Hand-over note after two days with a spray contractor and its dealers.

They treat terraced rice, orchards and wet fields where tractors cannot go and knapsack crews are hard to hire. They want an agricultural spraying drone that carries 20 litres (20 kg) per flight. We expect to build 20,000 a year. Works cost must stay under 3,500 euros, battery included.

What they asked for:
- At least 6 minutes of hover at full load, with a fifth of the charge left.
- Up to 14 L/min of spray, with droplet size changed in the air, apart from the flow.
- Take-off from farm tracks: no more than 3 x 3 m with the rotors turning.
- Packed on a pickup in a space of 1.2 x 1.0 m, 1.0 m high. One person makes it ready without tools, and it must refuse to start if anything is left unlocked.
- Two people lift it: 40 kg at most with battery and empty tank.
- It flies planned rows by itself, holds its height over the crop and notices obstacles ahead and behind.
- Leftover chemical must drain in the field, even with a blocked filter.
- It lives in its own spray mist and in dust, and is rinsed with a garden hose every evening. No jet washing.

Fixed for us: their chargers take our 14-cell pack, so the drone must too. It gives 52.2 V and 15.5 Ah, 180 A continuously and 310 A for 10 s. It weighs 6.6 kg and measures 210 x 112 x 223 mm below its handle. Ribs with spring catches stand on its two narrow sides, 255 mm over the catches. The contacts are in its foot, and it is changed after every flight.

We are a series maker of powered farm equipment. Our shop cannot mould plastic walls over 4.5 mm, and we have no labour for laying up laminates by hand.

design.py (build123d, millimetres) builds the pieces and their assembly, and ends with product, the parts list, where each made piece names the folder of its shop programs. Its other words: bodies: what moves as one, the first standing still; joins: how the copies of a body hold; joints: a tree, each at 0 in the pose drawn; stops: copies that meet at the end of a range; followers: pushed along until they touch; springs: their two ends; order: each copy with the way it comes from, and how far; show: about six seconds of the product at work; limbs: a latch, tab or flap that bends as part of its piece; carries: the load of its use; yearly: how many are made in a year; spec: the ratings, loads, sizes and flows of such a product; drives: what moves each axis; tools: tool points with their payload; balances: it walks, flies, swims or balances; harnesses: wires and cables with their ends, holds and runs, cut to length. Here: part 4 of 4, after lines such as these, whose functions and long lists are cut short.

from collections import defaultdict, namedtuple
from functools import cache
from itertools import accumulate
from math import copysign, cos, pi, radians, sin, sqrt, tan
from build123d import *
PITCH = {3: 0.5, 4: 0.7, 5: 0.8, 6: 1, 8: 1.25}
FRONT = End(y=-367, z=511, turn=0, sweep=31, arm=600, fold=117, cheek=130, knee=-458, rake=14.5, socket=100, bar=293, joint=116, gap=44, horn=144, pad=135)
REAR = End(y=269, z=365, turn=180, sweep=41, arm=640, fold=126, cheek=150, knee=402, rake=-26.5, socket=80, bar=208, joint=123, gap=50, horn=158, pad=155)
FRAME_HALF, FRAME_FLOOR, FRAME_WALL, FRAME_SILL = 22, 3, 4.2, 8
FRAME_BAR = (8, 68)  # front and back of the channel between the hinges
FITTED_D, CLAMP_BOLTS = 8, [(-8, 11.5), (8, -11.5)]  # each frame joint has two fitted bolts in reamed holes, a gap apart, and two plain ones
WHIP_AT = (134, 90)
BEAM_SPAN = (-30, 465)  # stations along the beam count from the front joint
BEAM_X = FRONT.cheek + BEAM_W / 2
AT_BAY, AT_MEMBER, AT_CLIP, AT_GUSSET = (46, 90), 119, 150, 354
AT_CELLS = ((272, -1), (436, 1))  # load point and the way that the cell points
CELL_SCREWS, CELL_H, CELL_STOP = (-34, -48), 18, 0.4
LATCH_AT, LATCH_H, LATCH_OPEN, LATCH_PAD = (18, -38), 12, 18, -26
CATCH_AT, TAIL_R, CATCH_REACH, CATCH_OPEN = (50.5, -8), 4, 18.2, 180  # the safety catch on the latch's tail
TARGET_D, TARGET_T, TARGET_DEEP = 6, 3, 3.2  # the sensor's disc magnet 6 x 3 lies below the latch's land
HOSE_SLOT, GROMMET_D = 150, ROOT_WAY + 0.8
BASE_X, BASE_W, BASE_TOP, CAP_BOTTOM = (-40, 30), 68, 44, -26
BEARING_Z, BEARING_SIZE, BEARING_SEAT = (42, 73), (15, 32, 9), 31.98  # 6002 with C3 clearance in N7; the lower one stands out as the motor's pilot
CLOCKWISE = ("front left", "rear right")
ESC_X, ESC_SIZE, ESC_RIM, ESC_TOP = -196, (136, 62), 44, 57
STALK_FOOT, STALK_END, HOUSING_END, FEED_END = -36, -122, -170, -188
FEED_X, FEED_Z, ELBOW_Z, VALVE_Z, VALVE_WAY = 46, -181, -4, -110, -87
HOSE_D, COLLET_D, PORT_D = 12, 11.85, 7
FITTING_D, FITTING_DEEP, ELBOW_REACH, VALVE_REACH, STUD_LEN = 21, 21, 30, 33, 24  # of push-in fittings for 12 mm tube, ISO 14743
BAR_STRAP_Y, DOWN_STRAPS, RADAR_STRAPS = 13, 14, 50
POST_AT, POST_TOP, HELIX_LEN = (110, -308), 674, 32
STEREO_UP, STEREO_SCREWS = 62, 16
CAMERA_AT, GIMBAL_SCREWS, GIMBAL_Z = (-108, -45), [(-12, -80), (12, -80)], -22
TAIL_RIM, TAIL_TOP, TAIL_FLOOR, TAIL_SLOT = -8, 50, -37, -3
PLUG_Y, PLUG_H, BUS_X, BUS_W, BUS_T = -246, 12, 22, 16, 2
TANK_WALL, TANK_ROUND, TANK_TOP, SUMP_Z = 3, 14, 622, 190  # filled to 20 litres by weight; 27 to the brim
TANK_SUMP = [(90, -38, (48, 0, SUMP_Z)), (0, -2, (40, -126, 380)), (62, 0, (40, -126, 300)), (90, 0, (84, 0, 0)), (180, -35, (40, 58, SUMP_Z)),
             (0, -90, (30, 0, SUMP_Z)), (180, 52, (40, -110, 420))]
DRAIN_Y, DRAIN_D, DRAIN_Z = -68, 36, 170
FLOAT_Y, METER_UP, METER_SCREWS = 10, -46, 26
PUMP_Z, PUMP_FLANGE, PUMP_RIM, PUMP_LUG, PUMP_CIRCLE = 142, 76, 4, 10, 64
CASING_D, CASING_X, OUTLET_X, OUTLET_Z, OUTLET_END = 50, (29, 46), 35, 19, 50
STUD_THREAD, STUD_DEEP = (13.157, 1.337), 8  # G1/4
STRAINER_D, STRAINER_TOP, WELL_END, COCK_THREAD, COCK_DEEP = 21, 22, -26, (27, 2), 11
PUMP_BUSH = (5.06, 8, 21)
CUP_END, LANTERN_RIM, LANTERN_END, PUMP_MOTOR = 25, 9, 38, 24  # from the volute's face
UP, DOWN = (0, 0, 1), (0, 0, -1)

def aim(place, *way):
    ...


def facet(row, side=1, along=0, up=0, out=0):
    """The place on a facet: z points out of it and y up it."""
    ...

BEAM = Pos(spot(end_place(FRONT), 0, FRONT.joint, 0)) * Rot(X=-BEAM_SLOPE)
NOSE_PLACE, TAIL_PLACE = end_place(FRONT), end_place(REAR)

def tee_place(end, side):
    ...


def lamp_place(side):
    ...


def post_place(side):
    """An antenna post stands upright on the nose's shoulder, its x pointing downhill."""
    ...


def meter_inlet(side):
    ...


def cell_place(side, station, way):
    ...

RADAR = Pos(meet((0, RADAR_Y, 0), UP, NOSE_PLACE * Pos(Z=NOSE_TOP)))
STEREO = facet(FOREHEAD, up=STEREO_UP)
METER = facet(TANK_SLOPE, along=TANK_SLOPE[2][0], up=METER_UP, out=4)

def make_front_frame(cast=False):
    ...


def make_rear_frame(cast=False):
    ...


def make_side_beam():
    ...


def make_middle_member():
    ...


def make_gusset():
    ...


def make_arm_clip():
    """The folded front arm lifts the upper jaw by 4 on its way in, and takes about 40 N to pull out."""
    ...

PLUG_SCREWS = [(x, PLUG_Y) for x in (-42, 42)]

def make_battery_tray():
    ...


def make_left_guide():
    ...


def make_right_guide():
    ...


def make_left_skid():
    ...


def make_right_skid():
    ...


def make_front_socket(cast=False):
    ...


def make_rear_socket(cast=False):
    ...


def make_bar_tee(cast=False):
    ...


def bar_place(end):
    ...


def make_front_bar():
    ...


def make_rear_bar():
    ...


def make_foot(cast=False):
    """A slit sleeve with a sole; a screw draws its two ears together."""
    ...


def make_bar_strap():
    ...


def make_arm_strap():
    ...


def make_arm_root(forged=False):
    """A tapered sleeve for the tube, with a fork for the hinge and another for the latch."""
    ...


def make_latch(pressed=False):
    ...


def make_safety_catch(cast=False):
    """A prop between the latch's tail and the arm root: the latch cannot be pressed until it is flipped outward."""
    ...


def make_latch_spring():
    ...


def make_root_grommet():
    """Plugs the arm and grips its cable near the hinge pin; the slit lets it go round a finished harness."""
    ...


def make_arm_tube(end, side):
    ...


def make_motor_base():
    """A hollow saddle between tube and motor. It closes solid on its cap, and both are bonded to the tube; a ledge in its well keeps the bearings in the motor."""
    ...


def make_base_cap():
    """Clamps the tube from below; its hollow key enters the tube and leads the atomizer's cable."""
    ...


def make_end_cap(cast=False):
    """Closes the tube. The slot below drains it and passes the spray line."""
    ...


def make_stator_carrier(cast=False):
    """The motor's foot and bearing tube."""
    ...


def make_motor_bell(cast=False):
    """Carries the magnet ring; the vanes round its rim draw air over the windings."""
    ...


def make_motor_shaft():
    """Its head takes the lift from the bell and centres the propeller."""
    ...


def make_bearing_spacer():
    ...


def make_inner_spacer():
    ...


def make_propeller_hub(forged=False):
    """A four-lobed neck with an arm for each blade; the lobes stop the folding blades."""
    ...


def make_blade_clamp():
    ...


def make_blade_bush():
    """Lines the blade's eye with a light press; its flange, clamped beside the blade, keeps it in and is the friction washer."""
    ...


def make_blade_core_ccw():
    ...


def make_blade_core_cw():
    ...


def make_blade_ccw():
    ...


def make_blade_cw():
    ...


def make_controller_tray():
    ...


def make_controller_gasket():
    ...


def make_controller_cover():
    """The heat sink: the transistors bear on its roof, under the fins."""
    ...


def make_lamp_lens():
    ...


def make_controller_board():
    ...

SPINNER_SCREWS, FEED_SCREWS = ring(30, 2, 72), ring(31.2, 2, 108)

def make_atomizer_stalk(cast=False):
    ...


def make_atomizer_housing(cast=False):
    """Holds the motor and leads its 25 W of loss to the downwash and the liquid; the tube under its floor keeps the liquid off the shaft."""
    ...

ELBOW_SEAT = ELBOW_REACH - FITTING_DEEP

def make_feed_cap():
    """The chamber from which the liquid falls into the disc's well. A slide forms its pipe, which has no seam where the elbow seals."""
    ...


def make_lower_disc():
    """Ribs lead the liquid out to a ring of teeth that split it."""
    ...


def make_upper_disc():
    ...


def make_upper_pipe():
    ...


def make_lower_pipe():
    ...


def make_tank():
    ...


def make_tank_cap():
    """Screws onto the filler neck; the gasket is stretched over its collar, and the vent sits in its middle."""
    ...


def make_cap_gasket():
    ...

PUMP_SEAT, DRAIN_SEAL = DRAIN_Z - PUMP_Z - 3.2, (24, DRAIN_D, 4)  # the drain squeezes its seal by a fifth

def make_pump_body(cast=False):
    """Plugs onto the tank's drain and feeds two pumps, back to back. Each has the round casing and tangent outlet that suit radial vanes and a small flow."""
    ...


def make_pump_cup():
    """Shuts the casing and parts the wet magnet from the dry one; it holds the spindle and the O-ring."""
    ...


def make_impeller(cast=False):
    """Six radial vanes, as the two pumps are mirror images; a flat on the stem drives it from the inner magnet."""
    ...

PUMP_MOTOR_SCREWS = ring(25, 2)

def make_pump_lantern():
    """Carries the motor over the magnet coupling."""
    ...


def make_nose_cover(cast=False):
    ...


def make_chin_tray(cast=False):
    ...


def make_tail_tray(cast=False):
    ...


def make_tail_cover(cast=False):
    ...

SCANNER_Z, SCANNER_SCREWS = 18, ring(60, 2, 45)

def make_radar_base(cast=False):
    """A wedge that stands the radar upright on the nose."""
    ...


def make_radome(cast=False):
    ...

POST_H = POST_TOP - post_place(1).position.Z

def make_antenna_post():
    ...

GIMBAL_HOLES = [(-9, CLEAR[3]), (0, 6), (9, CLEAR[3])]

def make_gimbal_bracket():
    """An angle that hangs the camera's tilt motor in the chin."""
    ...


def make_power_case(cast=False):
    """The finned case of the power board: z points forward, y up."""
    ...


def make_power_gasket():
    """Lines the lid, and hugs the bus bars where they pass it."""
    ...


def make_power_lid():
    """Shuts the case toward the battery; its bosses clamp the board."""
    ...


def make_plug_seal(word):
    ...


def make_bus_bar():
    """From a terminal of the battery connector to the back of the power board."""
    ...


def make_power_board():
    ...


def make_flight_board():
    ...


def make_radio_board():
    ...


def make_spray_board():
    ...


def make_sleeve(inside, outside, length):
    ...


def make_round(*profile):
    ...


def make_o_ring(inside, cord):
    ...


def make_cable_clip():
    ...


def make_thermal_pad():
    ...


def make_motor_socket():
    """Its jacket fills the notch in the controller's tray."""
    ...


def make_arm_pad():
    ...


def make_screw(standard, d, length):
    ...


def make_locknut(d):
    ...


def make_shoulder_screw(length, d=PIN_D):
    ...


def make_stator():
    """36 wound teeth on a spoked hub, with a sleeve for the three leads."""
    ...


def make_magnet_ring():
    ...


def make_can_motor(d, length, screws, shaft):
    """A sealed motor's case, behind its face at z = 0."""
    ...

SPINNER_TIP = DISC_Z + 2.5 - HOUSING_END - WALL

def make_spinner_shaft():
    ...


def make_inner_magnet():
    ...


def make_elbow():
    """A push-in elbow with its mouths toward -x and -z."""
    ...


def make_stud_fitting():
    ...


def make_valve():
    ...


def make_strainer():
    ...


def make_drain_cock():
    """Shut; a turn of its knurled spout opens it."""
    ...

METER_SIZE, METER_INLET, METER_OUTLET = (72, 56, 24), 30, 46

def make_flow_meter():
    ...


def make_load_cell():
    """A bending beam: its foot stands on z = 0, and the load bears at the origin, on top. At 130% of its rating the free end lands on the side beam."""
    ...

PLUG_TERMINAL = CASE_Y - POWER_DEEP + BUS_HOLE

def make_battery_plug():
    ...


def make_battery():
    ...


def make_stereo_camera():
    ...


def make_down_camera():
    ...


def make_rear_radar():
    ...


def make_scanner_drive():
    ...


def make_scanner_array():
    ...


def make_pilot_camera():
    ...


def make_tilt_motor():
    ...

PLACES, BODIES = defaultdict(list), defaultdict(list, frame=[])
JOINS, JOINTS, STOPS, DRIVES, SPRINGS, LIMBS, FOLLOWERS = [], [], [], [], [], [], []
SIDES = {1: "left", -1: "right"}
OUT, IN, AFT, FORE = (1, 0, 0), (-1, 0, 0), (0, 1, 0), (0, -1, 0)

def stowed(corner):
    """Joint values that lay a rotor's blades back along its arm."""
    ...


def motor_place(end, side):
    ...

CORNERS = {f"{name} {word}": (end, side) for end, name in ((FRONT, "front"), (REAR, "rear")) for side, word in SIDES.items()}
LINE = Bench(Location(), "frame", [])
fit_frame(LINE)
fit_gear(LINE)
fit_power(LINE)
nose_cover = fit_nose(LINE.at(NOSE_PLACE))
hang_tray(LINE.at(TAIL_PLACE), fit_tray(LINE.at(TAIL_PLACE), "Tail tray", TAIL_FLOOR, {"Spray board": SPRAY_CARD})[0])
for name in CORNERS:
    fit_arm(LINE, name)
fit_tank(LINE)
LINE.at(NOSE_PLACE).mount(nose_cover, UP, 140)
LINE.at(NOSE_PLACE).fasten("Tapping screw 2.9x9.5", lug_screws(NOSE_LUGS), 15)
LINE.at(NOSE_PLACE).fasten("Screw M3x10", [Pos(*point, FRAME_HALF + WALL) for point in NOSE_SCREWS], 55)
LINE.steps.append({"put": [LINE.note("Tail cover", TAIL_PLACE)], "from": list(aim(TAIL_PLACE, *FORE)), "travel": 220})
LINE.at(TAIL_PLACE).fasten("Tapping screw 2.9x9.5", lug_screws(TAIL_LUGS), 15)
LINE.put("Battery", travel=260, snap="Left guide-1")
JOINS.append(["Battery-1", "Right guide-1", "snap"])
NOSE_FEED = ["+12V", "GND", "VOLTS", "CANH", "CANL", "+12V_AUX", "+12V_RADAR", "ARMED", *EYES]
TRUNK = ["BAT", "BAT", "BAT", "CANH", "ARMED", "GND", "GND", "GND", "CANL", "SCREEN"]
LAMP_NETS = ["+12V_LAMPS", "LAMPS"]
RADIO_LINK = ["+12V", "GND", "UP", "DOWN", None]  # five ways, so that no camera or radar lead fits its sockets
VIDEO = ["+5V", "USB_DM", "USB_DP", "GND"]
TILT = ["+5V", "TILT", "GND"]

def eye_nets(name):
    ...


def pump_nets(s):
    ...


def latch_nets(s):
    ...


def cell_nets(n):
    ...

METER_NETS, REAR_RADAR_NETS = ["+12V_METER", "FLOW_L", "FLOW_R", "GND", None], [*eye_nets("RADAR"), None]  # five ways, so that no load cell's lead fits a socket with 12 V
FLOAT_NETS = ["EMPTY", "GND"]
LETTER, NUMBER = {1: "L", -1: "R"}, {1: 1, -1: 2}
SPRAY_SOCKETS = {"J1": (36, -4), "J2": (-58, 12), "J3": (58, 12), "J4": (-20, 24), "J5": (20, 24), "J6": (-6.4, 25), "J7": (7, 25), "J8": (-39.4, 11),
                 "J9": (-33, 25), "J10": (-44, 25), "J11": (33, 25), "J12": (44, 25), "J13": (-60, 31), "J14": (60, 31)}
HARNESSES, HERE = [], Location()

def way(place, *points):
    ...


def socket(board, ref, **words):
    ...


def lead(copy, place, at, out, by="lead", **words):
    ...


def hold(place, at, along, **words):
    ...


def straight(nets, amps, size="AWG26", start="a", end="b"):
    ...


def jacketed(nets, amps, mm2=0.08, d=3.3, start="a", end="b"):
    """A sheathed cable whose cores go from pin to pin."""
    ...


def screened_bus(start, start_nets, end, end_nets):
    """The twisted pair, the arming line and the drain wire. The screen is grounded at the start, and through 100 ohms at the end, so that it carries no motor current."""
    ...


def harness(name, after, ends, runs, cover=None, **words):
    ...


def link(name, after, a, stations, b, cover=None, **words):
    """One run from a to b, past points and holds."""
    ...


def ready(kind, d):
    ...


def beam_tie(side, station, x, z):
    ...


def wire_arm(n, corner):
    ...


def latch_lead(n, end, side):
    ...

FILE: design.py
def wire_nose():
    nose, chin, cover = NOSE_PLACE, "@chin tray", "@nose cover"
    link("Nose feed", chin, socket("Power", "J7"), [hold(nose, (-20, FRAME_BAR[1] + 2, 0), UP, by="tape", on="Front frame-1"), *way(nose, (-20, 55, 36), (-20, 5, 34))],
         socket("Flight", "J1"), "twisted", wires=straight(NOSE_FEED, 2.6, "AWG22"))
    link("Radio link", chin, socket("Flight", "J9"), way(nose, (30, -34, -12)), socket("Radio", "J1"), "twisted", wires=straight(RADIO_LINK, 0.5))
    link("Front radar", chin, socket("Flight", "J2"), way(nose, (30, -10, 20), (30, -22, 60)), lead("Radar drive-1", RADAR, (0, 0, SCANNER_Z), DOWN), cables=jacketed(eye_nets("RADAR"), 1))
    link("Front camera", chin, socket("Flight", "J3"), way(nose, (45, -55, 15), (35, -68, 55)), lead("Front camera-1", nose * STEREO, (0, 0, 0), DOWN), cables=jacketed(eye_nets("CAMERA"), 0.25))
    y, z = CAMERA_AT
    link("Tilt motor", chin, socket("Flight", "J6"), way(nose, (12, -66, -10), (27, -82, -16)), lead("Tilt motor-1", nose, (30, y + 10.4, z + 7.8), (0, 0.8, 0.6)), "twisted",
         wires=straight(TILT, 0.4))
    link("Pilot camera", chin, socket("Radio", "J2"), way(nose, (35, -75, 0), (-15, -100, 0), (-42, -106, -22)), lead("Pilot camera-1", nose, (-20, y, z + 5), IN), "twisted",
         wires=straight(VIDEO, 0.4, "AWG28"))
    for side, word in SIDES.items():
        k, word = NUMBER[side], word.title()
        link(f"{word} lamp", chin, socket("Flight", f"J{3 + k}"), way(nose, (side * 50 - 18, -80, -2)), lead(f"Lamp-{k}", nose * lamp_place(side), (0, 0, -12), DOWN), "twisted",
             wires=straight(LAMP_NETS, 0.25))
        sensor, inward = latch_lead(k, FRONT, side)
        link(f"{word} front latch", chin, sensor, inward + way(nose, (side * 108, 20, 14), (side * 94, 9, 29), (side * 66 - 18, -7, 12)), socket("Flight", f"J{6 + k}"),
             cables=jacketed(latch_nets(LETTER[side]), 0.02, d=3))
        post_ = post_place(side)
        link(f"{word} satellite antenna", chin, lead(f"Satellite antenna-{k}", post_, (0, 0, POST_H - 2 - HELIX_LEN), DOWN),
             way(post_, (0, 0, -8)) + way(nose, (side * 100, 10, 45), (side * 70 - 25, -50, 25), (side * 25 - 70, -88, -12)),
             socket("Flight", f"J{9 + k}", exit=list(aim(nose, *FORE))), cables=ready("coax", 1.13))
        x = side * (BEAM_X - 5.5)
        link(f"{word} whip antenna", chin, socket("Radio", f"J{2 + k}", exit=list(aim(nose, side, 0, 0))),
             way(nose, (side * 22 + 68, -4, -18), (side * 40 + 55, 10, 27), (side * 50 + 50, 40, 27), (side * 118, 66, 28)) + way(BEAM, (x, BEAM_SPAN[0], 14), (x, -8, 16), (x, 60, 15), (x, 200, 15), (x, AT_GUSSET - 8, 16), (x, BEAM_SPAN[1], 12))
             + way(TAIL_PLACE, (-side * 128, 56, 40), (-side * 124, 72, 28), (-side * 130, 88, 10)),
             lead(f"Whip antenna-{k}", TAIL_PLACE, (-side * WHIP_AT[0], WHIP_AT[1], 6 - FRAME_HALF), UP), cables=ready("coax", 1.13))
    bar = bar_place(FRONT)
    link("Ground camera", chin, lead("Ground camera-1", bar, (32, 0, -37), OUT),
         [hold(bar, (95, 0, -9.8), OUT, tie="Front bar-1"), *way(bar, (135, 14, 2)), hold(tee_place(FRONT, 1), (0, -12.8, 50), UP, tie="Left skid-1"), [140, -305, 420]],
         socket("Power", "J9"), cables=jacketed(eye_nets("CAMERA"), 0.25))


def through_floor(x):
    """Up through the slot in the tail's floor, and over to a socket."""
    return way(TAIL_PLACE, (x, 8, TAIL_FLOOR - 20), (x, TAIL_SLOT, TAIL_FLOOR), (x, -6, -4), (x, -20, 10))


def wire_tail():
    tail, tank = TAIL_PLACE, "@tank"
    link("Trunk", "@tail tray", socket("Power", "J8"), [*way(HERE, (-140, -262, 432), (-146, -170, 468)), beam_tie(-1, 175, 148, -24), beam_tie(-1, 292, 148, -24),
                                                    *way(BEAM, (-128, 380, -25)), hold(tail, (108, FRAME_BAR[1] - 2, FRAME_HALF + 4.2), (-0.6, -0.8, 0), by="tape", on="Rear frame-1"),
                                                    *way(tail, (60, 20, 34), (37, -40, 30))],
         socket("Spray", "J1"), "braid", cables=screened_bus("a", TRUNK, "b", TRUNK),
         wires=straight([{"BAT": "TAIL_BAT>BAT", "GND": "GND"}.get(net) for net in TRUNK], 3.9, "AWG20"))
    link("Flow meter", tank, lead("Flow meter-1", METER, (-7, METER_SIZE[1] / 2, 12), AFT), [[7, 215, 300], *through_floor(-7)], socket("Spray", "J6"), cables=jacketed(METER_NETS, 0.1))
    link("Float", tank, lead("Float switch-1", HERE, (0, FLOAT_Y + 11, SUMP_Z - 4), AFT),
         [[0, 70, 188], hold(METER, (0, 0, METER_SIZE[2] + 1.6), AFT, by="tape", on="Flow meter-1"), [-5, 215, 295], *through_floor(7)], socket("Spray", "J7"),
         cables=jacketed(FLOAT_NETS, 0.02, d=3))
    bar = bar_place(REAR)
    link("Rear radar", "@tail tray", lead("Rear radar-1", bar, (66, 16, -56), OUT),
         [*way(bar, (100, 12, -40)), hold(bar, (128, 0, -9.8), OUT, tie="Rear bar-1"), *way(bar, (150, 13, 4)), hold(tee_place(REAR, 1), (12.8, 0, 50), UP, tie="Left skid-1"),
          [110, 275, 285], *through_floor(-42), *way(tail, (-40, -40, 8))], socket("Spray", "J8"), cables=jacketed(REAR_RADAR_NETS, 0.85))
    for side, word in SIDES.items():
        k, word, s = NUMBER[side], word.title(), LETTER[side]
        sensor, inward = latch_lead(2 + k, REAR, side)
        link(f"{word} rear latch", "@tail tray", sensor, inward + way(tail, (-side * 118, 18, 8), (-side * 98, 10, 27), (-side * 72, -18, 14)), socket("Spray", f"J{12 + k}"),
             cables=jacketed(latch_nets(s), 0.02, d=3))
        motor = (side * (CASING_X[1] + LANTERN_END + PUMP_MOTOR / 2), DRAIN_Y + 25, PUMP_Z)
        link(f"{word} pump", tank, lead(f"Pump motor-{k}", HERE, motor, AFT),
             [hold(facet(TANK_SUMP[0], side, 40, 30), (0, 0, 2.5), (side, 0, 0), by="tape", on="Tank-1"), [side * 70, 78, 214], [side * 64, 104, 244],
              hold(METER, (-side * 60, -14, -1), AFT, by="tape", on="Tank-1"),
              [side * 40, 205, 305], *through_floor(-side * 20)], socket("Spray", f"J{3 + k}"), cables=jacketed(pump_nets(s), 2.7, 0.34, 4.9))
        ends, runs, cables = {}, [], []
        for n, (station, ahead) in enumerate(AT_CELLS, 2 * k - 1):
            ends[f"cell{n}"], ends[f"plug{n}"] = lead(f"Load cell-{n}", cell_place(side, station, ahead), (-8 * side * ahead, -41, 9), (-side * ahead, 0, 0)), socket("Spray", f"J{8 + n}")
            runs += [[f"cell{n}", *way(BEAM, (side * 120, station - 41 * ahead + 18, 24)), *way(tail, (-side * 105, 62, 44)), "tie"],
                     ["tie", *way(tail, (SPRAY_SOCKETS[f"J{8 + n}"][0], -28, 14)), f"plug{n}"]]
            cables += jacketed(cell_nets(n), 0.02, start=f"cell{n}", end=f"plug{n}")
        harness(f"{word} load cells", tank, ends, runs, holds={"tie": hold(tail, (-side * 84, FRAME_BAR[0] + 2, FRAME_HALF + 3.4), FORE, by="tape", on="Rear frame-1")}, cables=cables)
        outlet = (side * OUTLET_X, DRAIN_Y + OUTLET_END + STUD_LEN - FITTING_DEEP, PUMP_Z + OUTLET_Z)
        link(f"{word} pump hose", tank, lead(f"Stud fitting-{k}", HERE, outlet, AFT, "fitting"), [[side * 24, 90, 175]], lead("Flow meter-1", METER * meter_inlet(-side), (0, 0, METER_INLET - FITTING_DEEP), UP, "fitting"),
             cables=ready("black PU hose 12x8", HOSE_D))
        tip = motor_place(REAR, side)
        slot_x = HOSE_SLOT - REAR.arm
        link(f"{word} arm hose", f"Atomizer stalk-{k}", lead("Flow meter-1", METER, (-side * (METER_OUTLET - FITTING_DEEP), 16, 12), (-side, 0, 0), "fitting", after=tank),
             [[side * 125, 170, 288], [side * 185, 240, 312], hold(tip, (slot_x - 50, 0, -26.2), OUT, tie=f"Rear {word.lower()} tube-1", after=tank),
              *way(tip, (slot_x, 0, -19), (slot_x + 70, 8, -5), (ESC_X, 11, 0), (-60, 6, 0))],
             lead(f"Elbow-{2 * k}", tip, (FEED_X - ELBOW_SEAT, 0, ELBOW_Z), IN, "fitting"), cables=ready("black PU hose 12x8", HOSE_D))


for number, name in enumerate(CORNERS, 1):
    wire_arm(number, name)
wire_nose()
wire_tail()


# ---------------------------------------------------------------- pieces

BLACK, GREY, WHITE, RUBBER = "#1c1d21 plastic", "#8b9099 plastic", "#e9ecef plastic", "black rubber"
PAINT, ANODISED, STEEL = "#1f2126 paint", "black anodised", "stainless steel"
SEAL_FOAM = "foam"  # closed-cell EPDM, ASTM D1056 2A2: soft enough for the thin covers to squeeze it between their screws
LIFTER = "frameless brushless outrunner motor, stator 100 x 28 and rotor of 42 magnets, 59 rpm/V, 52 V 4600 W"
SPINNER = "sealed brushless motor 36 x 38 with driver, 52 V 150 W 12000 rpm"
PUMP_DRIVE = "sealed brushless motor 50 x 24 with driver and knurled shaft, 52 V 140 W 8500 rpm"
SCANNER = "rotating phased-array radar 24 GHz with scan motor and slip ring, 12 V 12 W"
TILTER = "gimbal servo motor 26 x 15 with encoder and knurled shaft, 5 V 2 W"


def thread(d, start, end, male=False, pitch=None):
    return {"male": male, "d": d, "pitch": pitch or PITCH[d], "from": list(start), "to": list(end)}


def hanger_threads(x):
    return [thread(3, (k * x, y, -1), (k * x, y, -11)) for k in SIDES for y in (-BAR_STRAP_Y, BAR_STRAP_Y)]


def made(folder, material, finish, **words):
    return {"folder": folder, "material": material, "finish": finish, **words}


def unit(name, grams, finish, threads=(), **words):
    return {"bought": name, "grams": grams, "finish": finish, **({"threads": threads} if threads else {}), **words}


PIECES = {
    "Front frame": made("front_frame", "aluminium A380", PAINT),
    "Rear frame": made("rear_frame", "aluminium A380", PAINT),
    "Side beam": made("side_beam", "aluminium 6061-T6", "aluminium"),
    "Middle member": made("middle_member", "aluminium 6063-T6", "aluminium"),
    "Gusset": made("gusset", "aluminium 5052-H32", ANODISED),
    "Arm clip": made("arm_clip", "PA6-GF30", BLACK),
    "Battery tray": made("battery_tray", "aluminium 5052-H32", ANODISED),
    "Left guide": made("left_guide", "PA6-GF30", BLACK),
    "Right guide": made("right_guide", "PA6-GF30", BLACK),
    "Left skid": made("left_skid", "aluminium 6061-T6", ANODISED),
    "Right skid": made("right_skid", "aluminium 6061-T6", ANODISED),
    "Front socket": made("front_socket", "aluminium A380", PAINT),
    "Rear socket": made("rear_socket", "aluminium A380", PAINT),
    "Bar tee": made("bar_tee", "aluminium A380", PAINT),
    "Front bar": made("front_bar", "aluminium 6061-T6", ANODISED),
    "Rear bar": made("rear_bar", "aluminium 6061-T6", ANODISED),
    "Foot": made("foot", "PA6", BLACK),
    "Bar strap": made("bar_strap", "PA6-GF30", BLACK),
    "Arm strap": made("arm_strap", "PA6-GF30", BLACK),
    "Arm root": made("arm_root", "aluminium 6061-T6", ANODISED),
    "Root grommet": made("root_grommet", "TPU", RUBBER),
    "Latch": made("latch", "sintered stainless steel", "dark grey steel"),
    "Safety catch": made("safety_catch", "PA6", BLACK),
    "Latch spring": made("latch_spring", "stainless steel 304", "stainless steel"),
    "Motor base": made("motor_base", "aluminium A380", PAINT),
    "Base cap": made("base_cap", "aluminium A380", PAINT),
    "End cap": made("end_cap", "PA6", BLACK),
    "Stator carrier": made("stator_carrier", "aluminium A380", PAINT),
    "Motor bell": made("motor_bell", "aluminium A380", PAINT),
    "Motor shaft": made("motor_shaft", "stainless steel 420", "stainless steel"),
    "Bearing spacer": made("bearing_spacer", "aluminium 6061-T6", "aluminium"),
    "Inner spacer": made("inner_spacer", "aluminium 6061-T6", "aluminium"),
    "Propeller hub": made("propeller_hub", "aluminium 6061-T6", ANODISED),
    "Blade clamp": made("blade_clamp", "aluminium 6061-T6", ANODISED),
    "Blade CW": made("blade_cw", "PA6-GF30", BLACK),  # glass-filled nylon
    "Blade CCW": made("blade_ccw", "PA6-GF30", BLACK),  # glass-filled nylon
    "Blade core CW": made("blade_core_cw", "PA6-GF30", BLACK),
    "Blade core CCW": made("blade_core_ccw", "PA6-GF30", BLACK),
    "Blade bush": made("blade_bush", "acetal (POM)", WHITE),
    "Controller tray": made("controller_tray", "PA6-GF30", BLACK),
    "Controller cover": made("controller_cover", "aluminium A380", "#6b6f78 paint"),
    "Controller gasket": made("controller_gasket", SEAL_FOAM, RUBBER),
    "Lamp lens": made("lamp_lens", "PC", "#e6e9ee plastic"),
    "Controller board": made("controller_board", "FR4", "green"),
    "Atomizer stalk": made("atomizer_stalk", "PA6-GF30", BLACK),
    "Atomizer housing": made("atomizer_housing", "aluminium A380", PAINT),
    "Feed cap": made("feed_cap", "PP-GF30", BLACK),
    "Lower disc": made("lower_disc", "acetal (POM)", "#3a1c20 plastic"),
    "Upper disc": made("upper_disc", "acetal (POM)", "#3a1c20 plastic"),
    "Upper pipe": made("upper_pipe", "HDPE", WHITE),
    "Lower pipe": made("lower_pipe", "HDPE", WHITE),
    "Tank": made("tank", "HDPE", WHITE),
    "Tank cap": made("tank_cap", "PP", BLACK),
    "Cap gasket": made("cap_gasket", "rubber EPDM", RUBBER),
    "Pump body": made("pump_body", "PP-GF30", BLACK),
    "Pump cup": made("pump_cup", "PPS-GF40", BLACK),
    "Impeller": made("impeller", "PPS-GF40", BLACK),
    "Pump lantern": made("pump_lantern", "aluminium A380", PAINT),
    "Nose cover": made("nose_cover", "ASA", GREY),
    "Chin tray": made("chin_tray", "ASA", BLACK),
    "Tail tray": made("tail_tray", "ASA", BLACK),
    "Tail cover": made("tail_cover", "ASA", GREY),
    "Radar base": made("radar_base", "ASA", "#50545e plastic"),
    "Radome": made("radome", "ASA", "#a9adb3 plastic"),
    "Antenna post": made("antenna_post", "ASA", GREY),
    "Gimbal bracket": made("gimbal_bracket", "aluminium 5052-H32", ANODISED),
    "Power case": made("power_case", "aluminium A380", "#6b6f78 paint"),
    "Power lid": made("power_lid", "PA6-GF30 V0", BLACK),
    "Power gasket": made("power_gasket", SEAL_FOAM, RUBBER),
    "Top plug seal": made("top_plug_seal", "rubber EPDM", RUBBER),
    "Left plug seal": made("left_plug_seal", "rubber EPDM", RUBBER),
    "Right plug seal": made("right_plug_seal", "rubber EPDM", RUBBER),
    "Bus bar": made("bus_bar", "copper", "tin"),
    "Power board": made("power_board", "FR4", "green"),
    "Flight board": made("flight_board", "FR4", "green"),
    "Radio board": made("radio_board", "FR4", "green"),
    "Spray board": made("spray_board", "FR4", "green"),
    "Front left tube": unit("carbon fibre tube 40 x 2, cut and slotted for the front left arm", 225, BLACK),
    "Front right tube": unit("carbon fibre tube 40 x 2, cut and slotted for the front right arm", 225, BLACK),
    "Rear left tube": unit("carbon fibre tube 40 x 2, cut and slotted for the rear left arm", 238, BLACK),
    "Rear right tube": unit("carbon fibre tube 40 x 2, cut and slotted for the rear right arm", 238, BLACK),
    "Hinge bush": unit("flanged polymer plain bush 10 x 12 x 13", 1, "grey plastic"),
    "Hinge pin": unit("shoulder screw ISO 7379 10 x 60, class 12.9, zinc flake", 50, STEEL, [thread(8, (0, 0, -60), (0, 0, -73), True)]),
    "Blade bolt": unit("shoulder screw ISO 7379 10 x 25, stainless", 30, STEEL, [thread(8, (0, 0, -25), (0, 0, -38), True)]),
    "Fitted bolt 8x12": unit("shoulder screw ISO 7379 8 x 12, class 12.9, zinc flake", 12, STEEL, [thread(6, (0, 0, -12), (0, 0, -23), True)]),
    "Fitted bolt 8x25": unit("shoulder screw ISO 7379 8 x 25, class 12.9, zinc flake", 17, STEEL, [thread(6, (0, 0, -25), (0, 0, -36), True)]),
    "Latch pin": {"bought": "ISO2338 5x24"},
    "Catch pin": unit("coiled spring pin ISO 8750 3 x 16, stainless", 0.6, STEEL),
    "Latch sensor": unit("Hall proximity sensor M6, either pole, on by 45 mT, off by 25 mT, 5 V 10 mA, with lead", 3, STEEL, [thread(6, (0, 0, 0), (0, 0, -8), True)]),
    "Latch magnet": {"bought": "MAGNET 6x3"},
    "Whip antenna": unit("whip antenna 2.4 and 5.8 GHz with M6 foot and lead", 9, RUBBER, [thread(6, (0, 0, 0), (0, 0, -6), True)]),
    "Stator": unit(LIFTER, 740, "copper"),
    "Magnet ring": unit(LIFTER, 330, "aluminium"),
    "Bearing outer ring": {"bought": "BEARING 6002"},
    "Bearing inner ring": {"bought": "BEARING 6002"},
    "Shaft washer": unit("large washer ISO 7093 M6, stainless", 3, STEEL),
    "Limiter": unit("flanged compression limiter for M6, 10 x 10, stainless", 4, STEEL),
    "Frame grommet": unit("open rubber grommet for a 26 hole in a 4 wall", 2, RUBBER, material="rubber EPDM"),
    "Key grommet": unit("flanged rubber cable bush for an 11 hole, 9 long", 0.5, RUBBER, material="rubber EPDM"),
    "Cable clip": unit("nylon P-clip 11 mm", 0.6, BLACK),
    "Arm pad": unit("self-adhesive rubber pad 35 x 56 x 2", 5, RUBBER, material="rubber EPDM"),
    "Thermal pad": unit("self-adhesive thermal pad 34 x 48 x 2, 5 W/mK", 9, "grey rubber", material="silicone rubber"),
    "Motor socket": unit("sealed three-way board socket for 6 mm bullet plugs, 100 V 100 A", 18, RUBBER, material="silicone rubber"),  # only its jacket is rubber
    "Atomizer motor": unit(SPINNER, 141, PAINT, [thread(3, (*p, 0), (*p, 7)) for p in SPINNER_SCREWS]),
    "Atomizer shaft": unit(SPINNER, 14, STEEL, [thread(3, (0, 0, SPINNER_TIP), (0, 0, SPINNER_TIP + 8))]),
    "Elbow": unit("push-in elbow fitting 12 mm, acetal with FKM seals", 20, BLACK),
    "Stud fitting": unit("push-in stud fitting 12 mm with G1/4 thread, acetal with FKM seals", 10, BLACK, [thread(STUD_THREAD[0], (0, 0, 0), (0, 0, -STUD_DEEP), True, STUD_THREAD[1])]),
    "Solenoid valve": unit("solenoid valve 12 V 4 W, normally closed, 12 mm push-in ports", 70, BLACK),
    "Pump motor": unit(PUMP_DRIVE, 150, PAINT, [thread(3, (*p, 0), (*p, 7)) for p in PUMP_MOTOR_SCREWS]),
    "Pump shaft": unit(PUMP_DRIVE, 5, STEEL),
    "Outer magnet": unit("steel cup 42 x 27 with 8 magnet poles, outer half of a 0.4 N m pump coupling", 60, STEEL, material="steel"),
    "Inner magnet": unit("encapsulated ring magnet 24 x 12 x 13 with D bore, 8 poles", 25, BLACK, material="neodymium magnet"),
    "Pump spindle": unit("ceramic pump spindle 5 x 29 with thrust head", 3, WHITE),
    "Pump bush": unit("carbon plain bush 5 x 8 x 21", 1.2, BLACK),
    "Pump seal": {"bought": "ORING 52x2"},
    "Feed seal": {"bought": "ORING 18x1.5"},
    "Strainer": unit("strainer cylinder 21 x 37, 50 mesh stainless in a PP frame", 5, BLACK),
    "Drain cock": unit("twist drain cock M27 x 2 with 10 mm bore, PP with FKM seal", 16, BLACK, [thread(COCK_THREAD[0], (0, 0, 0), (0, 0, COCK_DEEP), True, COCK_THREAD[1])]),
    "Cock seal": {"bought": "ORING 28x2"},
    "Drain seal": unit("flat sealing washer 24 x 36 x 4, EPDM", 3, RUBBER, material="rubber EPDM"),
    "Float switch": unit("reed float switch 5 V in a lipped EPDM plug for a 16 hole", 12, BLACK, material="rubber EPDM"),  # only its seal is rubber
    "Vent valve": unit("push-in EPDM vent valve with barb, for an 8 hole", 2, BLACK, material="rubber EPDM"),
    "Tank insert": unit("spin-weld HDPE tank boss with closed stainless M6 insert", 6, WHITE, [thread(6, (0, 0, 0), (0, 0, -13))], material="HDPE"),
    "Load cell": unit("bending beam load cell 50 kg with overload stop, 5 V, with lead", 34, "aluminium", [thread(5, (0, y, 0), (0, y, 13)) for y in CELL_SCREWS]),
    "Flow meter": unit("two-channel electromagnetic flow meter 12 L/min each, 12 mm push-in ports, 12 V 1 W", 160, BLACK),
    "Battery": unit("lithium flight battery pack 14S 52.2 V 15.5 Ah, 180 A without end and 310 A for 10 s, with protection board, thermistors, fuse, switch and catches", 6600, "#33363c plastic"),
    "Battery plug": unit("battery blade connector 60 V 200 A, 350 A for 10 s, with guide pins and contacts that float 1.5 mm", 130, BLACK, [*(thread(5, (*p, 0), (*p, 10)) for p in PLUG_SCREWS), *(thread(5, (k * BUS_X, PLUG_TERMINAL, PLUG_H), (k * BUS_X, PLUG_TERMINAL, 2.5)) for k in SIDES)]),
    "Front camera": unit("binocular vision camera module, 124 mm base, 12 V 3 W", 110, "#2a2d34 plastic", [thread(3, (k * STEREO_SCREWS, 0, 0), (k * STEREO_SCREWS, 0, 8)) for k in SIDES]),
    "Ground camera": unit("downward binocular vision camera module, 12 V 3 W", 85, BLACK, hanger_threads(DOWN_STRAPS)),
    "Rear radar": unit("rear phased-array radar module 24 GHz, 12 V 10 W", 320, "#33363c plastic", hanger_threads(RADAR_STRAPS)),
    "Radar drive": unit(SCANNER, 140, PAINT),
    "Radar array": unit(SCANNER, 130, "green"),
    "Pilot camera": unit("pilot camera module 1080p, 5 V 2 W", 40, "#50545e plastic"),
    "Tilt motor": unit(TILTER, 24, PAINT, [thread(3, (x, 0, 0), (x, 0, 6)) for x, _ in GIMBAL_HOLES[::2]]),
    "Tilt shaft": unit(TILTER, 2, STEEL),
    "Lamp": unit("sealed LED spot lamp 20 mm, 12 V 3 W", 22, "#c9ccc4 plastic"),
    "Satellite antenna": unit("helical GNSS antenna 15 x 32, 3.3 V, with lead", 10, "copper"),
    "Button screw M3x8": {"bought": "ISO7380 M3x8", "finish": STEEL},
    "Button screw M5x6": {"bought": "ISO7380 M5x6", "finish": STEEL},
    "Screw M3x6": {"bought": "ISO4762 M3x6", "finish": STEEL},
    "Screw M3x8": {"bought": "ISO4762 M3x8", "finish": STEEL},
    "Screw M3x10": {"bought": "ISO4762 M3x10", "finish": STEEL},
    "Screw M3x16": {"bought": "ISO4762 M3x16", "finish": STEEL},
    "Screw M5x8": {"bought": "ISO4762 M5x8", "finish": STEEL},
    "Screw M5x10": {"bought": "ISO4762 M5x10", "finish": STEEL},
    "Screw M5x30": {"bought": "ISO4762 M5x30", "finish": STEEL},
    "Screw M5x35": {"bought": "ISO4762 M5x35", "finish": STEEL},
    "Screw M5x50": {"bought": "ISO4762 M5x50", "finish": STEEL},
    "Screw M6x12": {"bought": "ISO4762 M6x12", "finish": STEEL},
    "Screw M6x25": {"bought": "ISO4762 M6x25", "finish": STEEL},
    "Screw M6x40": {"bought": "ISO4762 M6x40", "finish": STEEL},
    "Screw M6x80": {"bought": "ISO4762 M6x80", "finish": STEEL},
    "Screw M6x90": {"bought": "ISO4762 M6x90", "finish": STEEL},
    "Tapping screw 2.2x9.5": {"bought": "TAPPING 2.2x9.5", "finish": STEEL},
    "Tapping screw 2.9x9.5": {"bought": "TAPPING 2.9x9.5", "finish": STEEL},
    "Tapping screw 2.9x16": {"bought": "TAPPING 2.9x16", "finish": STEEL},
    "Tapping screw 3.5x16": {"bought": "TAPPING 3.5x16", "finish": STEEL},
    "Tapping screw 4.2x9.5": {"bought": "TAPPING 4.2x9.5", "finish": STEEL},
    "Tapping screw 4.2x13": {"bought": "TAPPING 4.2x13", "finish": STEEL},
    "Tapping screw 4.2x19": {"bought": "TAPPING 4.2x19", "finish": STEEL},
    "Tapping screw 4.2x32": {"bought": "TAPPING 4.2x32", "finish": STEEL},
    "Locknut M3": {"bought": "ISO10511 M3", "finish": STEEL},
    "Locknut M5": {"bought": "ISO7040 M5", "finish": STEEL},
    "Locknut M6": {"bought": "ISO7040 M6", "finish": STEEL},
    "Locknut M8": {"bought": "ISO7040 M8", "finish": STEEL},
}


def copies(name, piece):
    return [place * piece for place in PLACES[name]]


if __name__ == "__main__":
    assembly = Compound(children=[
        *copies("Front frame", make_front_frame()),  # Front frame
        *copies("Rear frame", make_rear_frame()),  # Rear frame
        *copies("Side beam", make_side_beam()),  # Side beam
        *copies("Middle member", make_middle_member()),  # Middle member
        *copies("Gusset", make_gusset()),  # Gusset
        *copies("Arm clip", make_arm_clip()),  # Arm clip
        *copies("Battery tray", make_battery_tray()),  # Battery tray
        *copies("Left guide", make_left_guide()),  # Left guide
        *copies("Right guide", make_right_guide()),  # Right guide
        *copies("Left skid", make_left_skid()),  # Left skid
        *copies("Right skid", make_right_skid()),  # Right skid
        *copies("Front socket", make_front_socket()),  # Front socket
        *copies("Rear socket", make_rear_socket()),  # Rear socket
        *copies("Bar tee", make_bar_tee()),  # Bar tee
        *copies("Front bar", make_front_bar()),  # Front bar
        *copies("Rear bar", make_rear_bar()),  # Rear bar
        *copies("Foot", make_foot()),  # Foot
        *copies("Bar strap", make_bar_strap()),  # Bar strap
        *copies("Arm strap", make_arm_strap()),  # Arm strap
        *copies("Arm root", make_arm_root()),  # Arm root
        *copies("Root grommet", make_root_grommet()),  # Root grommet
        *copies("Latch", make_latch()),  # Latch
        *copies("Safety catch", make_safety_catch()),  # Safety catch
        *copies("Latch spring", make_latch_spring()),  # Latch spring
        *copies("Motor base", make_motor_base()),  # Motor base
        *copies("Base cap", make_base_cap()),  # Base cap
        *copies("End cap", make_end_cap()),  # End cap
        *copies("Stator carrier", make_stator_carrier()),  # Stator carrier
        *copies("Motor bell", make_motor_bell()),  # Motor bell
        *copies("Motor shaft", make_motor_shaft()),  # Motor shaft
        *copies("Bearing spacer", make_bearing_spacer()),  # Bearing spacer
        *copies("Inner spacer", make_inner_spacer()),  # Inner spacer
        *copies("Propeller hub", make_propeller_hub()),  # Propeller hub
        *copies("Blade clamp", make_blade_clamp()),  # Blade clamp
        *copies("Blade CW", make_blade_cw()),  # Blade CW
        *copies("Blade CCW", make_blade_ccw()),  # Blade CCW
        *copies("Blade core CW", make_blade_core_cw()),  # Blade core CW
        *copies("Blade core CCW", make_blade_core_ccw()),  # Blade core CCW
        *copies("Blade bush", make_blade_bush()),  # Blade bush
        *copies("Controller tray", make_controller_tray()),  # Controller tray
        *copies("Controller cover", make_controller_cover()),  # Controller cover
        *copies("Controller gasket", make_controller_gasket()),  # Controller gasket
        *copies("Lamp lens", make_lamp_lens()),  # Lamp lens
        *copies("Controller board", make_controller_board()),  # Controller board
        *copies("Atomizer stalk", make_atomizer_stalk()),  # Atomizer stalk
        *copies("Atomizer housing", make_atomizer_housing()),  # Atomizer housing
        *copies("Feed cap", make_feed_cap()),  # Feed cap
        *copies("Lower disc", make_lower_disc()),  # Lower disc
        *copies("Upper disc", make_upper_disc()),  # Upper disc
        *copies("Upper pipe", make_upper_pipe()),  # Upper pipe
        *copies("Lower pipe", make_lower_pipe()),  # Lower pipe
        *copies("Tank", make_tank()),  # Tank
        *copies("Tank cap", make_tank_cap()),  # Tank cap
        *copies("Cap gasket", make_cap_gasket()),  # Cap gasket
        *copies("Pump body", make_pump_body()),  # Pump body
        *copies("Pump cup", make_pump_cup()),  # Pump cup
        *copies("Impeller", make_impeller()),  # Impeller
        *copies("Pump lantern", make_pump_lantern()),  # Pump lantern
        *copies("Nose cover", make_nose_cover()),  # Nose cover
        *copies("Chin tray", make_chin_tray()),  # Chin tray
        *copies("Tail tray", make_tail_tray()),  # Tail tray
        *copies("Tail cover", make_tail_cover()),  # Tail cover
        *copies("Radar base", make_radar_base()),  # Radar base
        *copies("Radome", make_radome()),  # Radome
        *copies("Antenna post", make_antenna_post()),  # Antenna post
        *copies("Gimbal bracket", make_gimbal_bracket()),  # Gimbal bracket
        *copies("Power case", make_power_case()),  # Power case
        *copies("Power lid", make_power_lid()),  # Power lid
        *copies("Power gasket", make_power_gasket()),  # Power gasket
        *copies("Top plug seal", make_plug_seal("top")),  # Top plug seal
        *copies("Left plug seal", make_plug_seal("left")),  # Left plug seal
        *copies("Right plug seal", make_plug_seal("right")),  # Right plug seal
        *copies("Bus bar", make_bus_bar()),  # Bus bar
        *copies("Power board", make_power_board()),  # Power board
        *copies("Flight board", make_flight_board()),  # Flight board
        *copies("Radio board", make_radio_board()),  # Radio board
        *copies("Spray board", make_spray_board()),  # Spray board
        *copies("Front left tube", make_arm_tube(FRONT, 1)),  # Front left tube
        *copies("Front right tube", make_arm_tube(FRONT, -1)),  # Front right tube
        *copies("Rear left tube", make_arm_tube(REAR, 1)),  # Rear left tube
        *copies("Rear right tube", make_arm_tube(REAR, -1)),  # Rear right tube
        *copies("Hinge bush", make_round((5.02, -11.6), (5.3, -12), (5.7, -12), (6.04, -11.2), (6.04, 0), (9, 0), (9, 0.5), (8.4, 1), (5.4, 1), (5.02, 0.6))),  # Hinge bush
        *copies("Hinge pin", make_shoulder_screw(60)),  # Hinge pin
        *copies("Blade bolt", make_shoulder_screw(25)),  # Blade bolt
        *copies("Fitted bolt 8x12", make_shoulder_screw(12, FITTED_D)),  # Fitted bolt 8x12
        *copies("Fitted bolt 8x25", make_shoulder_screw(25, FITTED_D)),  # Fitted bolt 8x25
        *copies("Latch pin", make_sleeve(0, 5, 24)),  # Latch pin
        *copies("Catch pin", make_sleeve(1.8, 3.06, 16)),  # Catch pin
        *copies("Latch sensor", make_round((0, -12), (2, -12), (2, -8), (3, -8), (3, 0), (4.5, 0), (4.5, 4.8), (0, 4.8))),  # Latch sensor
        *copies("Latch magnet", make_sleeve(0, TARGET_D, TARGET_T)),  # Latch magnet
        *copies("Whip antenna", make_round((0, -6), (3, -6), (3, 0), (5.5, 0), (5.5, 8), (4.5, 12), (3.5, 66, 2), (0, 66))),  # Whip antenna
        *copies("Stator", make_stator()),  # Stator
        *copies("Magnet ring", make_magnet_ring()),  # Magnet ring
        *copies("Bearing outer ring", make_sleeve(20.5, *BEARING_SIZE[1:])),  # Bearing outer ring
        *copies("Bearing inner ring", make_sleeve(BEARING_SIZE[0], 20.4, BEARING_SIZE[2])),  # Bearing inner ring
        *copies("Shaft washer", make_sleeve(6.4, 18, 1.6)),  # Shaft washer
        *copies("Limiter", make_round((3.3, 0), (7, 0), (7, 1.5), (5, 1.5), (5, CAP_BOTTOM - STALK_FOOT), (3.3, CAP_BOTTOM - STALK_FOOT))),  # Limiter
        *copies("Frame grommet", make_round((12, -5.4), (15, -5.4), (15, -3.9), (13.3, -3.9), (13.3, 0), (15, 0), (15, 1.5), (12, 1.5))),  # Frame grommet
        *copies("Key grommet", make_round((4.3, -1.5), (7.5, -1.5), (7.5, 0), (5.55, 0), (5.7, 9), (4.3, 9))),  # Key grommet
        *copies("Cable clip", make_cable_clip()),  # Cable clip
        *copies("Arm pad", make_arm_pad()),  # Arm pad
        *copies("Thermal pad", make_thermal_pad()),  # Thermal pad
        *copies("Motor socket", make_motor_socket()),  # Motor socket
        *copies("Atomizer motor", make_can_motor(36, 38, SPINNER_SCREWS, 6)),  # Atomizer motor
        *copies("Atomizer shaft", make_spinner_shaft()),  # Atomizer shaft
        *copies("Elbow", make_elbow()),  # Elbow
        *copies("Stud fitting", make_stud_fitting()),  # Stud fitting
        *copies("Solenoid valve", make_valve()),  # Solenoid valve
        *copies("Pump motor", make_can_motor(50, PUMP_MOTOR, PUMP_MOTOR_SCREWS, 5)),  # Pump motor
        *copies("Pump shaft", make_sleeve(0, 5, 33)),  # Pump shaft
        *copies("Outer magnet", make_round((16, 5), (21, 5), (21, 29), (7, 29), (7, 32), (2.5, 32), (2.5, 26), (16, 26))),  # Outer magnet
        *copies("Inner magnet", make_inner_magnet()),  # Inner magnet
        *copies("Pump spindle", make_round((0, -6.5), (4.5, -6.5), (4.5, -4.5), (2.5, -4.5), (2.5, CUP_END - 1.8), (0, CUP_END - 1.8))),  # Pump spindle
        *copies("Pump bush", make_sleeve(*PUMP_BUSH)),  # Pump bush
        *copies("Pump seal", make_o_ring(52, 2)),  # Pump seal
        *copies("Feed seal", make_o_ring(18, 1.5)),  # Feed seal
        *copies("Strainer", make_strainer()),  # Strainer
        *copies("Drain cock", make_drain_cock()),  # Drain cock
        *copies("Cock seal", make_o_ring(28, 2)),  # Cock seal
        *copies("Drain seal", make_sleeve(*DRAIN_SEAL)),  # Drain seal

        *copies("Float switch", make_round((0, -6), (11, -6), (11, 0), (8.5, 0), (8.5, 3.6), (9.5, 3.6), (7.8, 7), (3, 7), (3, 12), (7.5, 12), (7.5, 30), (3, 30), (3, 40), (0, 40))),  # Float switch
        *copies("Vent valve", make_round((2, -3), (3.8, -3), (4.8, 0), (4.2, 0), (4.2, 3), (9, 3), (8, 7, 2), (2, 7))),  # Vent valve
        *copies("Tank insert", make_round((3, 0), (8, 0), (8, -1.7), (6, -1.7), (6, -15), (0, -15), (0, -13), (3, -13))),  # Tank insert
        *copies("Load cell", make_load_cell()),  # Load cell
        *copies("Flow meter", make_flow_meter()),  # Flow meter
        *copies("Battery", make_battery()),  # Battery
        *copies("Battery plug", make_battery_plug()),  # Battery plug
        *copies("Front camera", make_stereo_camera()),  # Front camera
        *copies("Ground camera", make_down_camera()),  # Ground camera
        *copies("Rear radar", make_rear_radar()),  # Rear radar
        *copies("Radar drive", make_scanner_drive()),  # Radar drive
        *copies("Radar array", make_scanner_array()),  # Radar array
        *copies("Pilot camera", make_pilot_camera()),  # Pilot camera
        *copies("Tilt motor", make_tilt_motor()),  # Tilt motor
        *copies("Tilt shaft", make_sleeve(0, 4, 21)),  # Tilt shaft
        *copies("Lamp", make_round((0, -12), (9.9, -12), (9.9, 0), (13.5, 0), (13, 5), (10.5, 5), (0, 7))),  # Lamp
        *copies("Satellite antenna", make_sleeve(0, 15, HELIX_LEN)),  # Satellite antenna
        *copies("Button screw M3x8", make_screw("ISO7380", 3, 8)),  # Button screw M3x8
        *copies("Button screw M5x6", make_screw("ISO7380", 5, 6)),  # Button screw M5x6
        *copies("Screw M3x6", make_screw("ISO4762", 3, 6)),  # Screw M3x6
        *copies("Screw M3x8", make_screw("ISO4762", 3, 8)),  # Screw M3x8
        *copies("Screw M3x10", make_screw("ISO4762", 3, 10)),  # Screw M3x10
        *copies("Screw M3x16", make_screw("ISO4762", 3, 16)),  # Screw M3x16
        *copies("Screw M5x8", make_screw("ISO4762", 5, 8)),  # Screw M5x8
        *copies("Screw M5x10", make_screw("ISO4762", 5, 10)),  # Screw M5x10
        *copies("Screw M5x30", make_screw("ISO4762", 5, 30)),  # Screw M5x30
        *copies("Screw M5x35", make_screw("ISO4762", 5, 35)),  # Screw M5x35
        *copies("Screw M5x50", make_screw("ISO4762", 5, 50)),  # Screw M5x50
        *copies("Screw M6x12", make_screw("ISO4762", 6, 12)),  # Screw M6x12
        *copies("Screw M6x25", make_screw("ISO4762", 6, 25)),  # Screw M6x25
        *copies("Screw M6x40", make_screw("ISO4762", 6, 40)),  # Screw M6x40
        *copies("Screw M6x80", make_screw("ISO4762", 6, 80)),  # Screw M6x80
        *copies("Screw M6x90", make_screw("ISO4762", 6, 90)),  # Screw M6x90
        *copies("Tapping screw 2.2x9.5", make_screw("TAPPING", 2.2, 9.5)),  # Tapping screw 2.2x9.5
        *copies("Tapping screw 2.9x9.5", make_screw("TAPPING", 2.9, 9.5)),  # Tapping screw 2.9x9.5
        *copies("Tapping screw 2.9x16", make_screw("TAPPING", 2.9, 16)),  # Tapping screw 2.9x16
        *copies("Tapping screw 3.5x16", make_screw("TAPPING", 3.5, 16)),  # Tapping screw 3.5x16
        *copies("Tapping screw 4.2x9.5", make_screw("TAPPING", 4.2, 9.5)),  # Tapping screw 4.2x9.5
        *copies("Tapping screw 4.2x13", make_screw("TAPPING", 4.2, 13)),  # Tapping screw 4.2x13
        *copies("Tapping screw 4.2x19", make_screw("TAPPING", 4.2, 19)),  # Tapping screw 4.2x19
        *copies("Tapping screw 4.2x32", make_screw("TAPPING", 4.2, 32)),  # Tapping screw 4.2x32
        *copies("Locknut M3", make_locknut(3)),  # Locknut M3
        *copies("Locknut M5", make_locknut(5)),  # Locknut M5
        *copies("Locknut M6", make_locknut(6)),  # Locknut M6
        *copies("Locknut M8", make_locknut(8)),  # Locknut M8
    ])

SPIN = {**{f"{corner} rotor": (-1 if corner in CLOCKWISE else 1) * 1440 for corner in CORNERS}, "radar scan": 1080,
        **{f"{word} {unit}": -side * 2880 for side, word in SIDES.items() for unit in ("pump", "atomizer")}}
PARKED = {joint: value for corner in CORNERS for joint, value in stowed(corner).items()}
ROTORS = {joint: SPIN[joint] + value for joint, value in PARKED.items() if joint in SPIN}

# From the sump through each pump to its hose, and from each arm's hose through the valve onto the disc
FLOWS = [{"of": "water", "bar": 1.5, "in": list(start), "out": list(end), "bore": 3} for side in SIDES for start, end in (
    ((0, DRAIN_Y, DRAIN_Z - 5), (side * OUTLET_X, DRAIN_Y + OUTLET_END - 2, PUMP_Z + OUTLET_Z)),
    way(motor_place(REAR, side), (FEED_X - 18, 0, ELBOW_Z), (5.5, 0, FEED_END - 3)))]

product = {
    "name": "Agricultural spraying drone, 20 litres",
    "yearly": 20000,
    "pieces": PIECES,
    "bodies": BODIES,
    "joins": JOINS,
    "joints": JOINTS,
    "stops": STOPS,
    "springs": SPRINGS,
    "limbs": LIMBS,
    "followers": FOLLOWERS,
    "drives": DRIVES,
    "balances": True,
    "tools": [{"on": "Tank-1", "at": [0, 70, 430], "payload_kg": 20}],
    "carries": [{"on": ["Tank-1"], "newtons": 196}],
    "harnesses": HARNESSES,
    "order": LINE.steps,
    "show": [{"move": {"camera tilt": 60}, "light": True, "seconds": 0.6},
             {"move": {**SPIN, **ROTORS, "camera tilt": 20}, "seconds": 4, "steady": True},
             {"move": {joint: value for joint, value in PARKED.items() if joint not in SPIN}, "seconds": 1},
             {"move": {f"{corner} catch": CATCH_OPEN for corner in CORNERS}, "seconds": 0.3},
             {"move": {f"{corner} latch": LATCH_OPEN for corner in CORNERS}, "seconds": 0.3},
             {"move": {f"{corner} arm": end.fold for corner, (end, _) in CORNERS.items() if end == REAR}, "seconds": 1},
             {"move": {f"{corner} arm": end.fold for corner, (end, _) in CORNERS.items() if end == FRONT}, "seconds": 1}],
    "spec": {"size": [None, None, 780], "grams": 32000, "volts": 52.2, "watts": 5600, "flows": FLOWS},
}
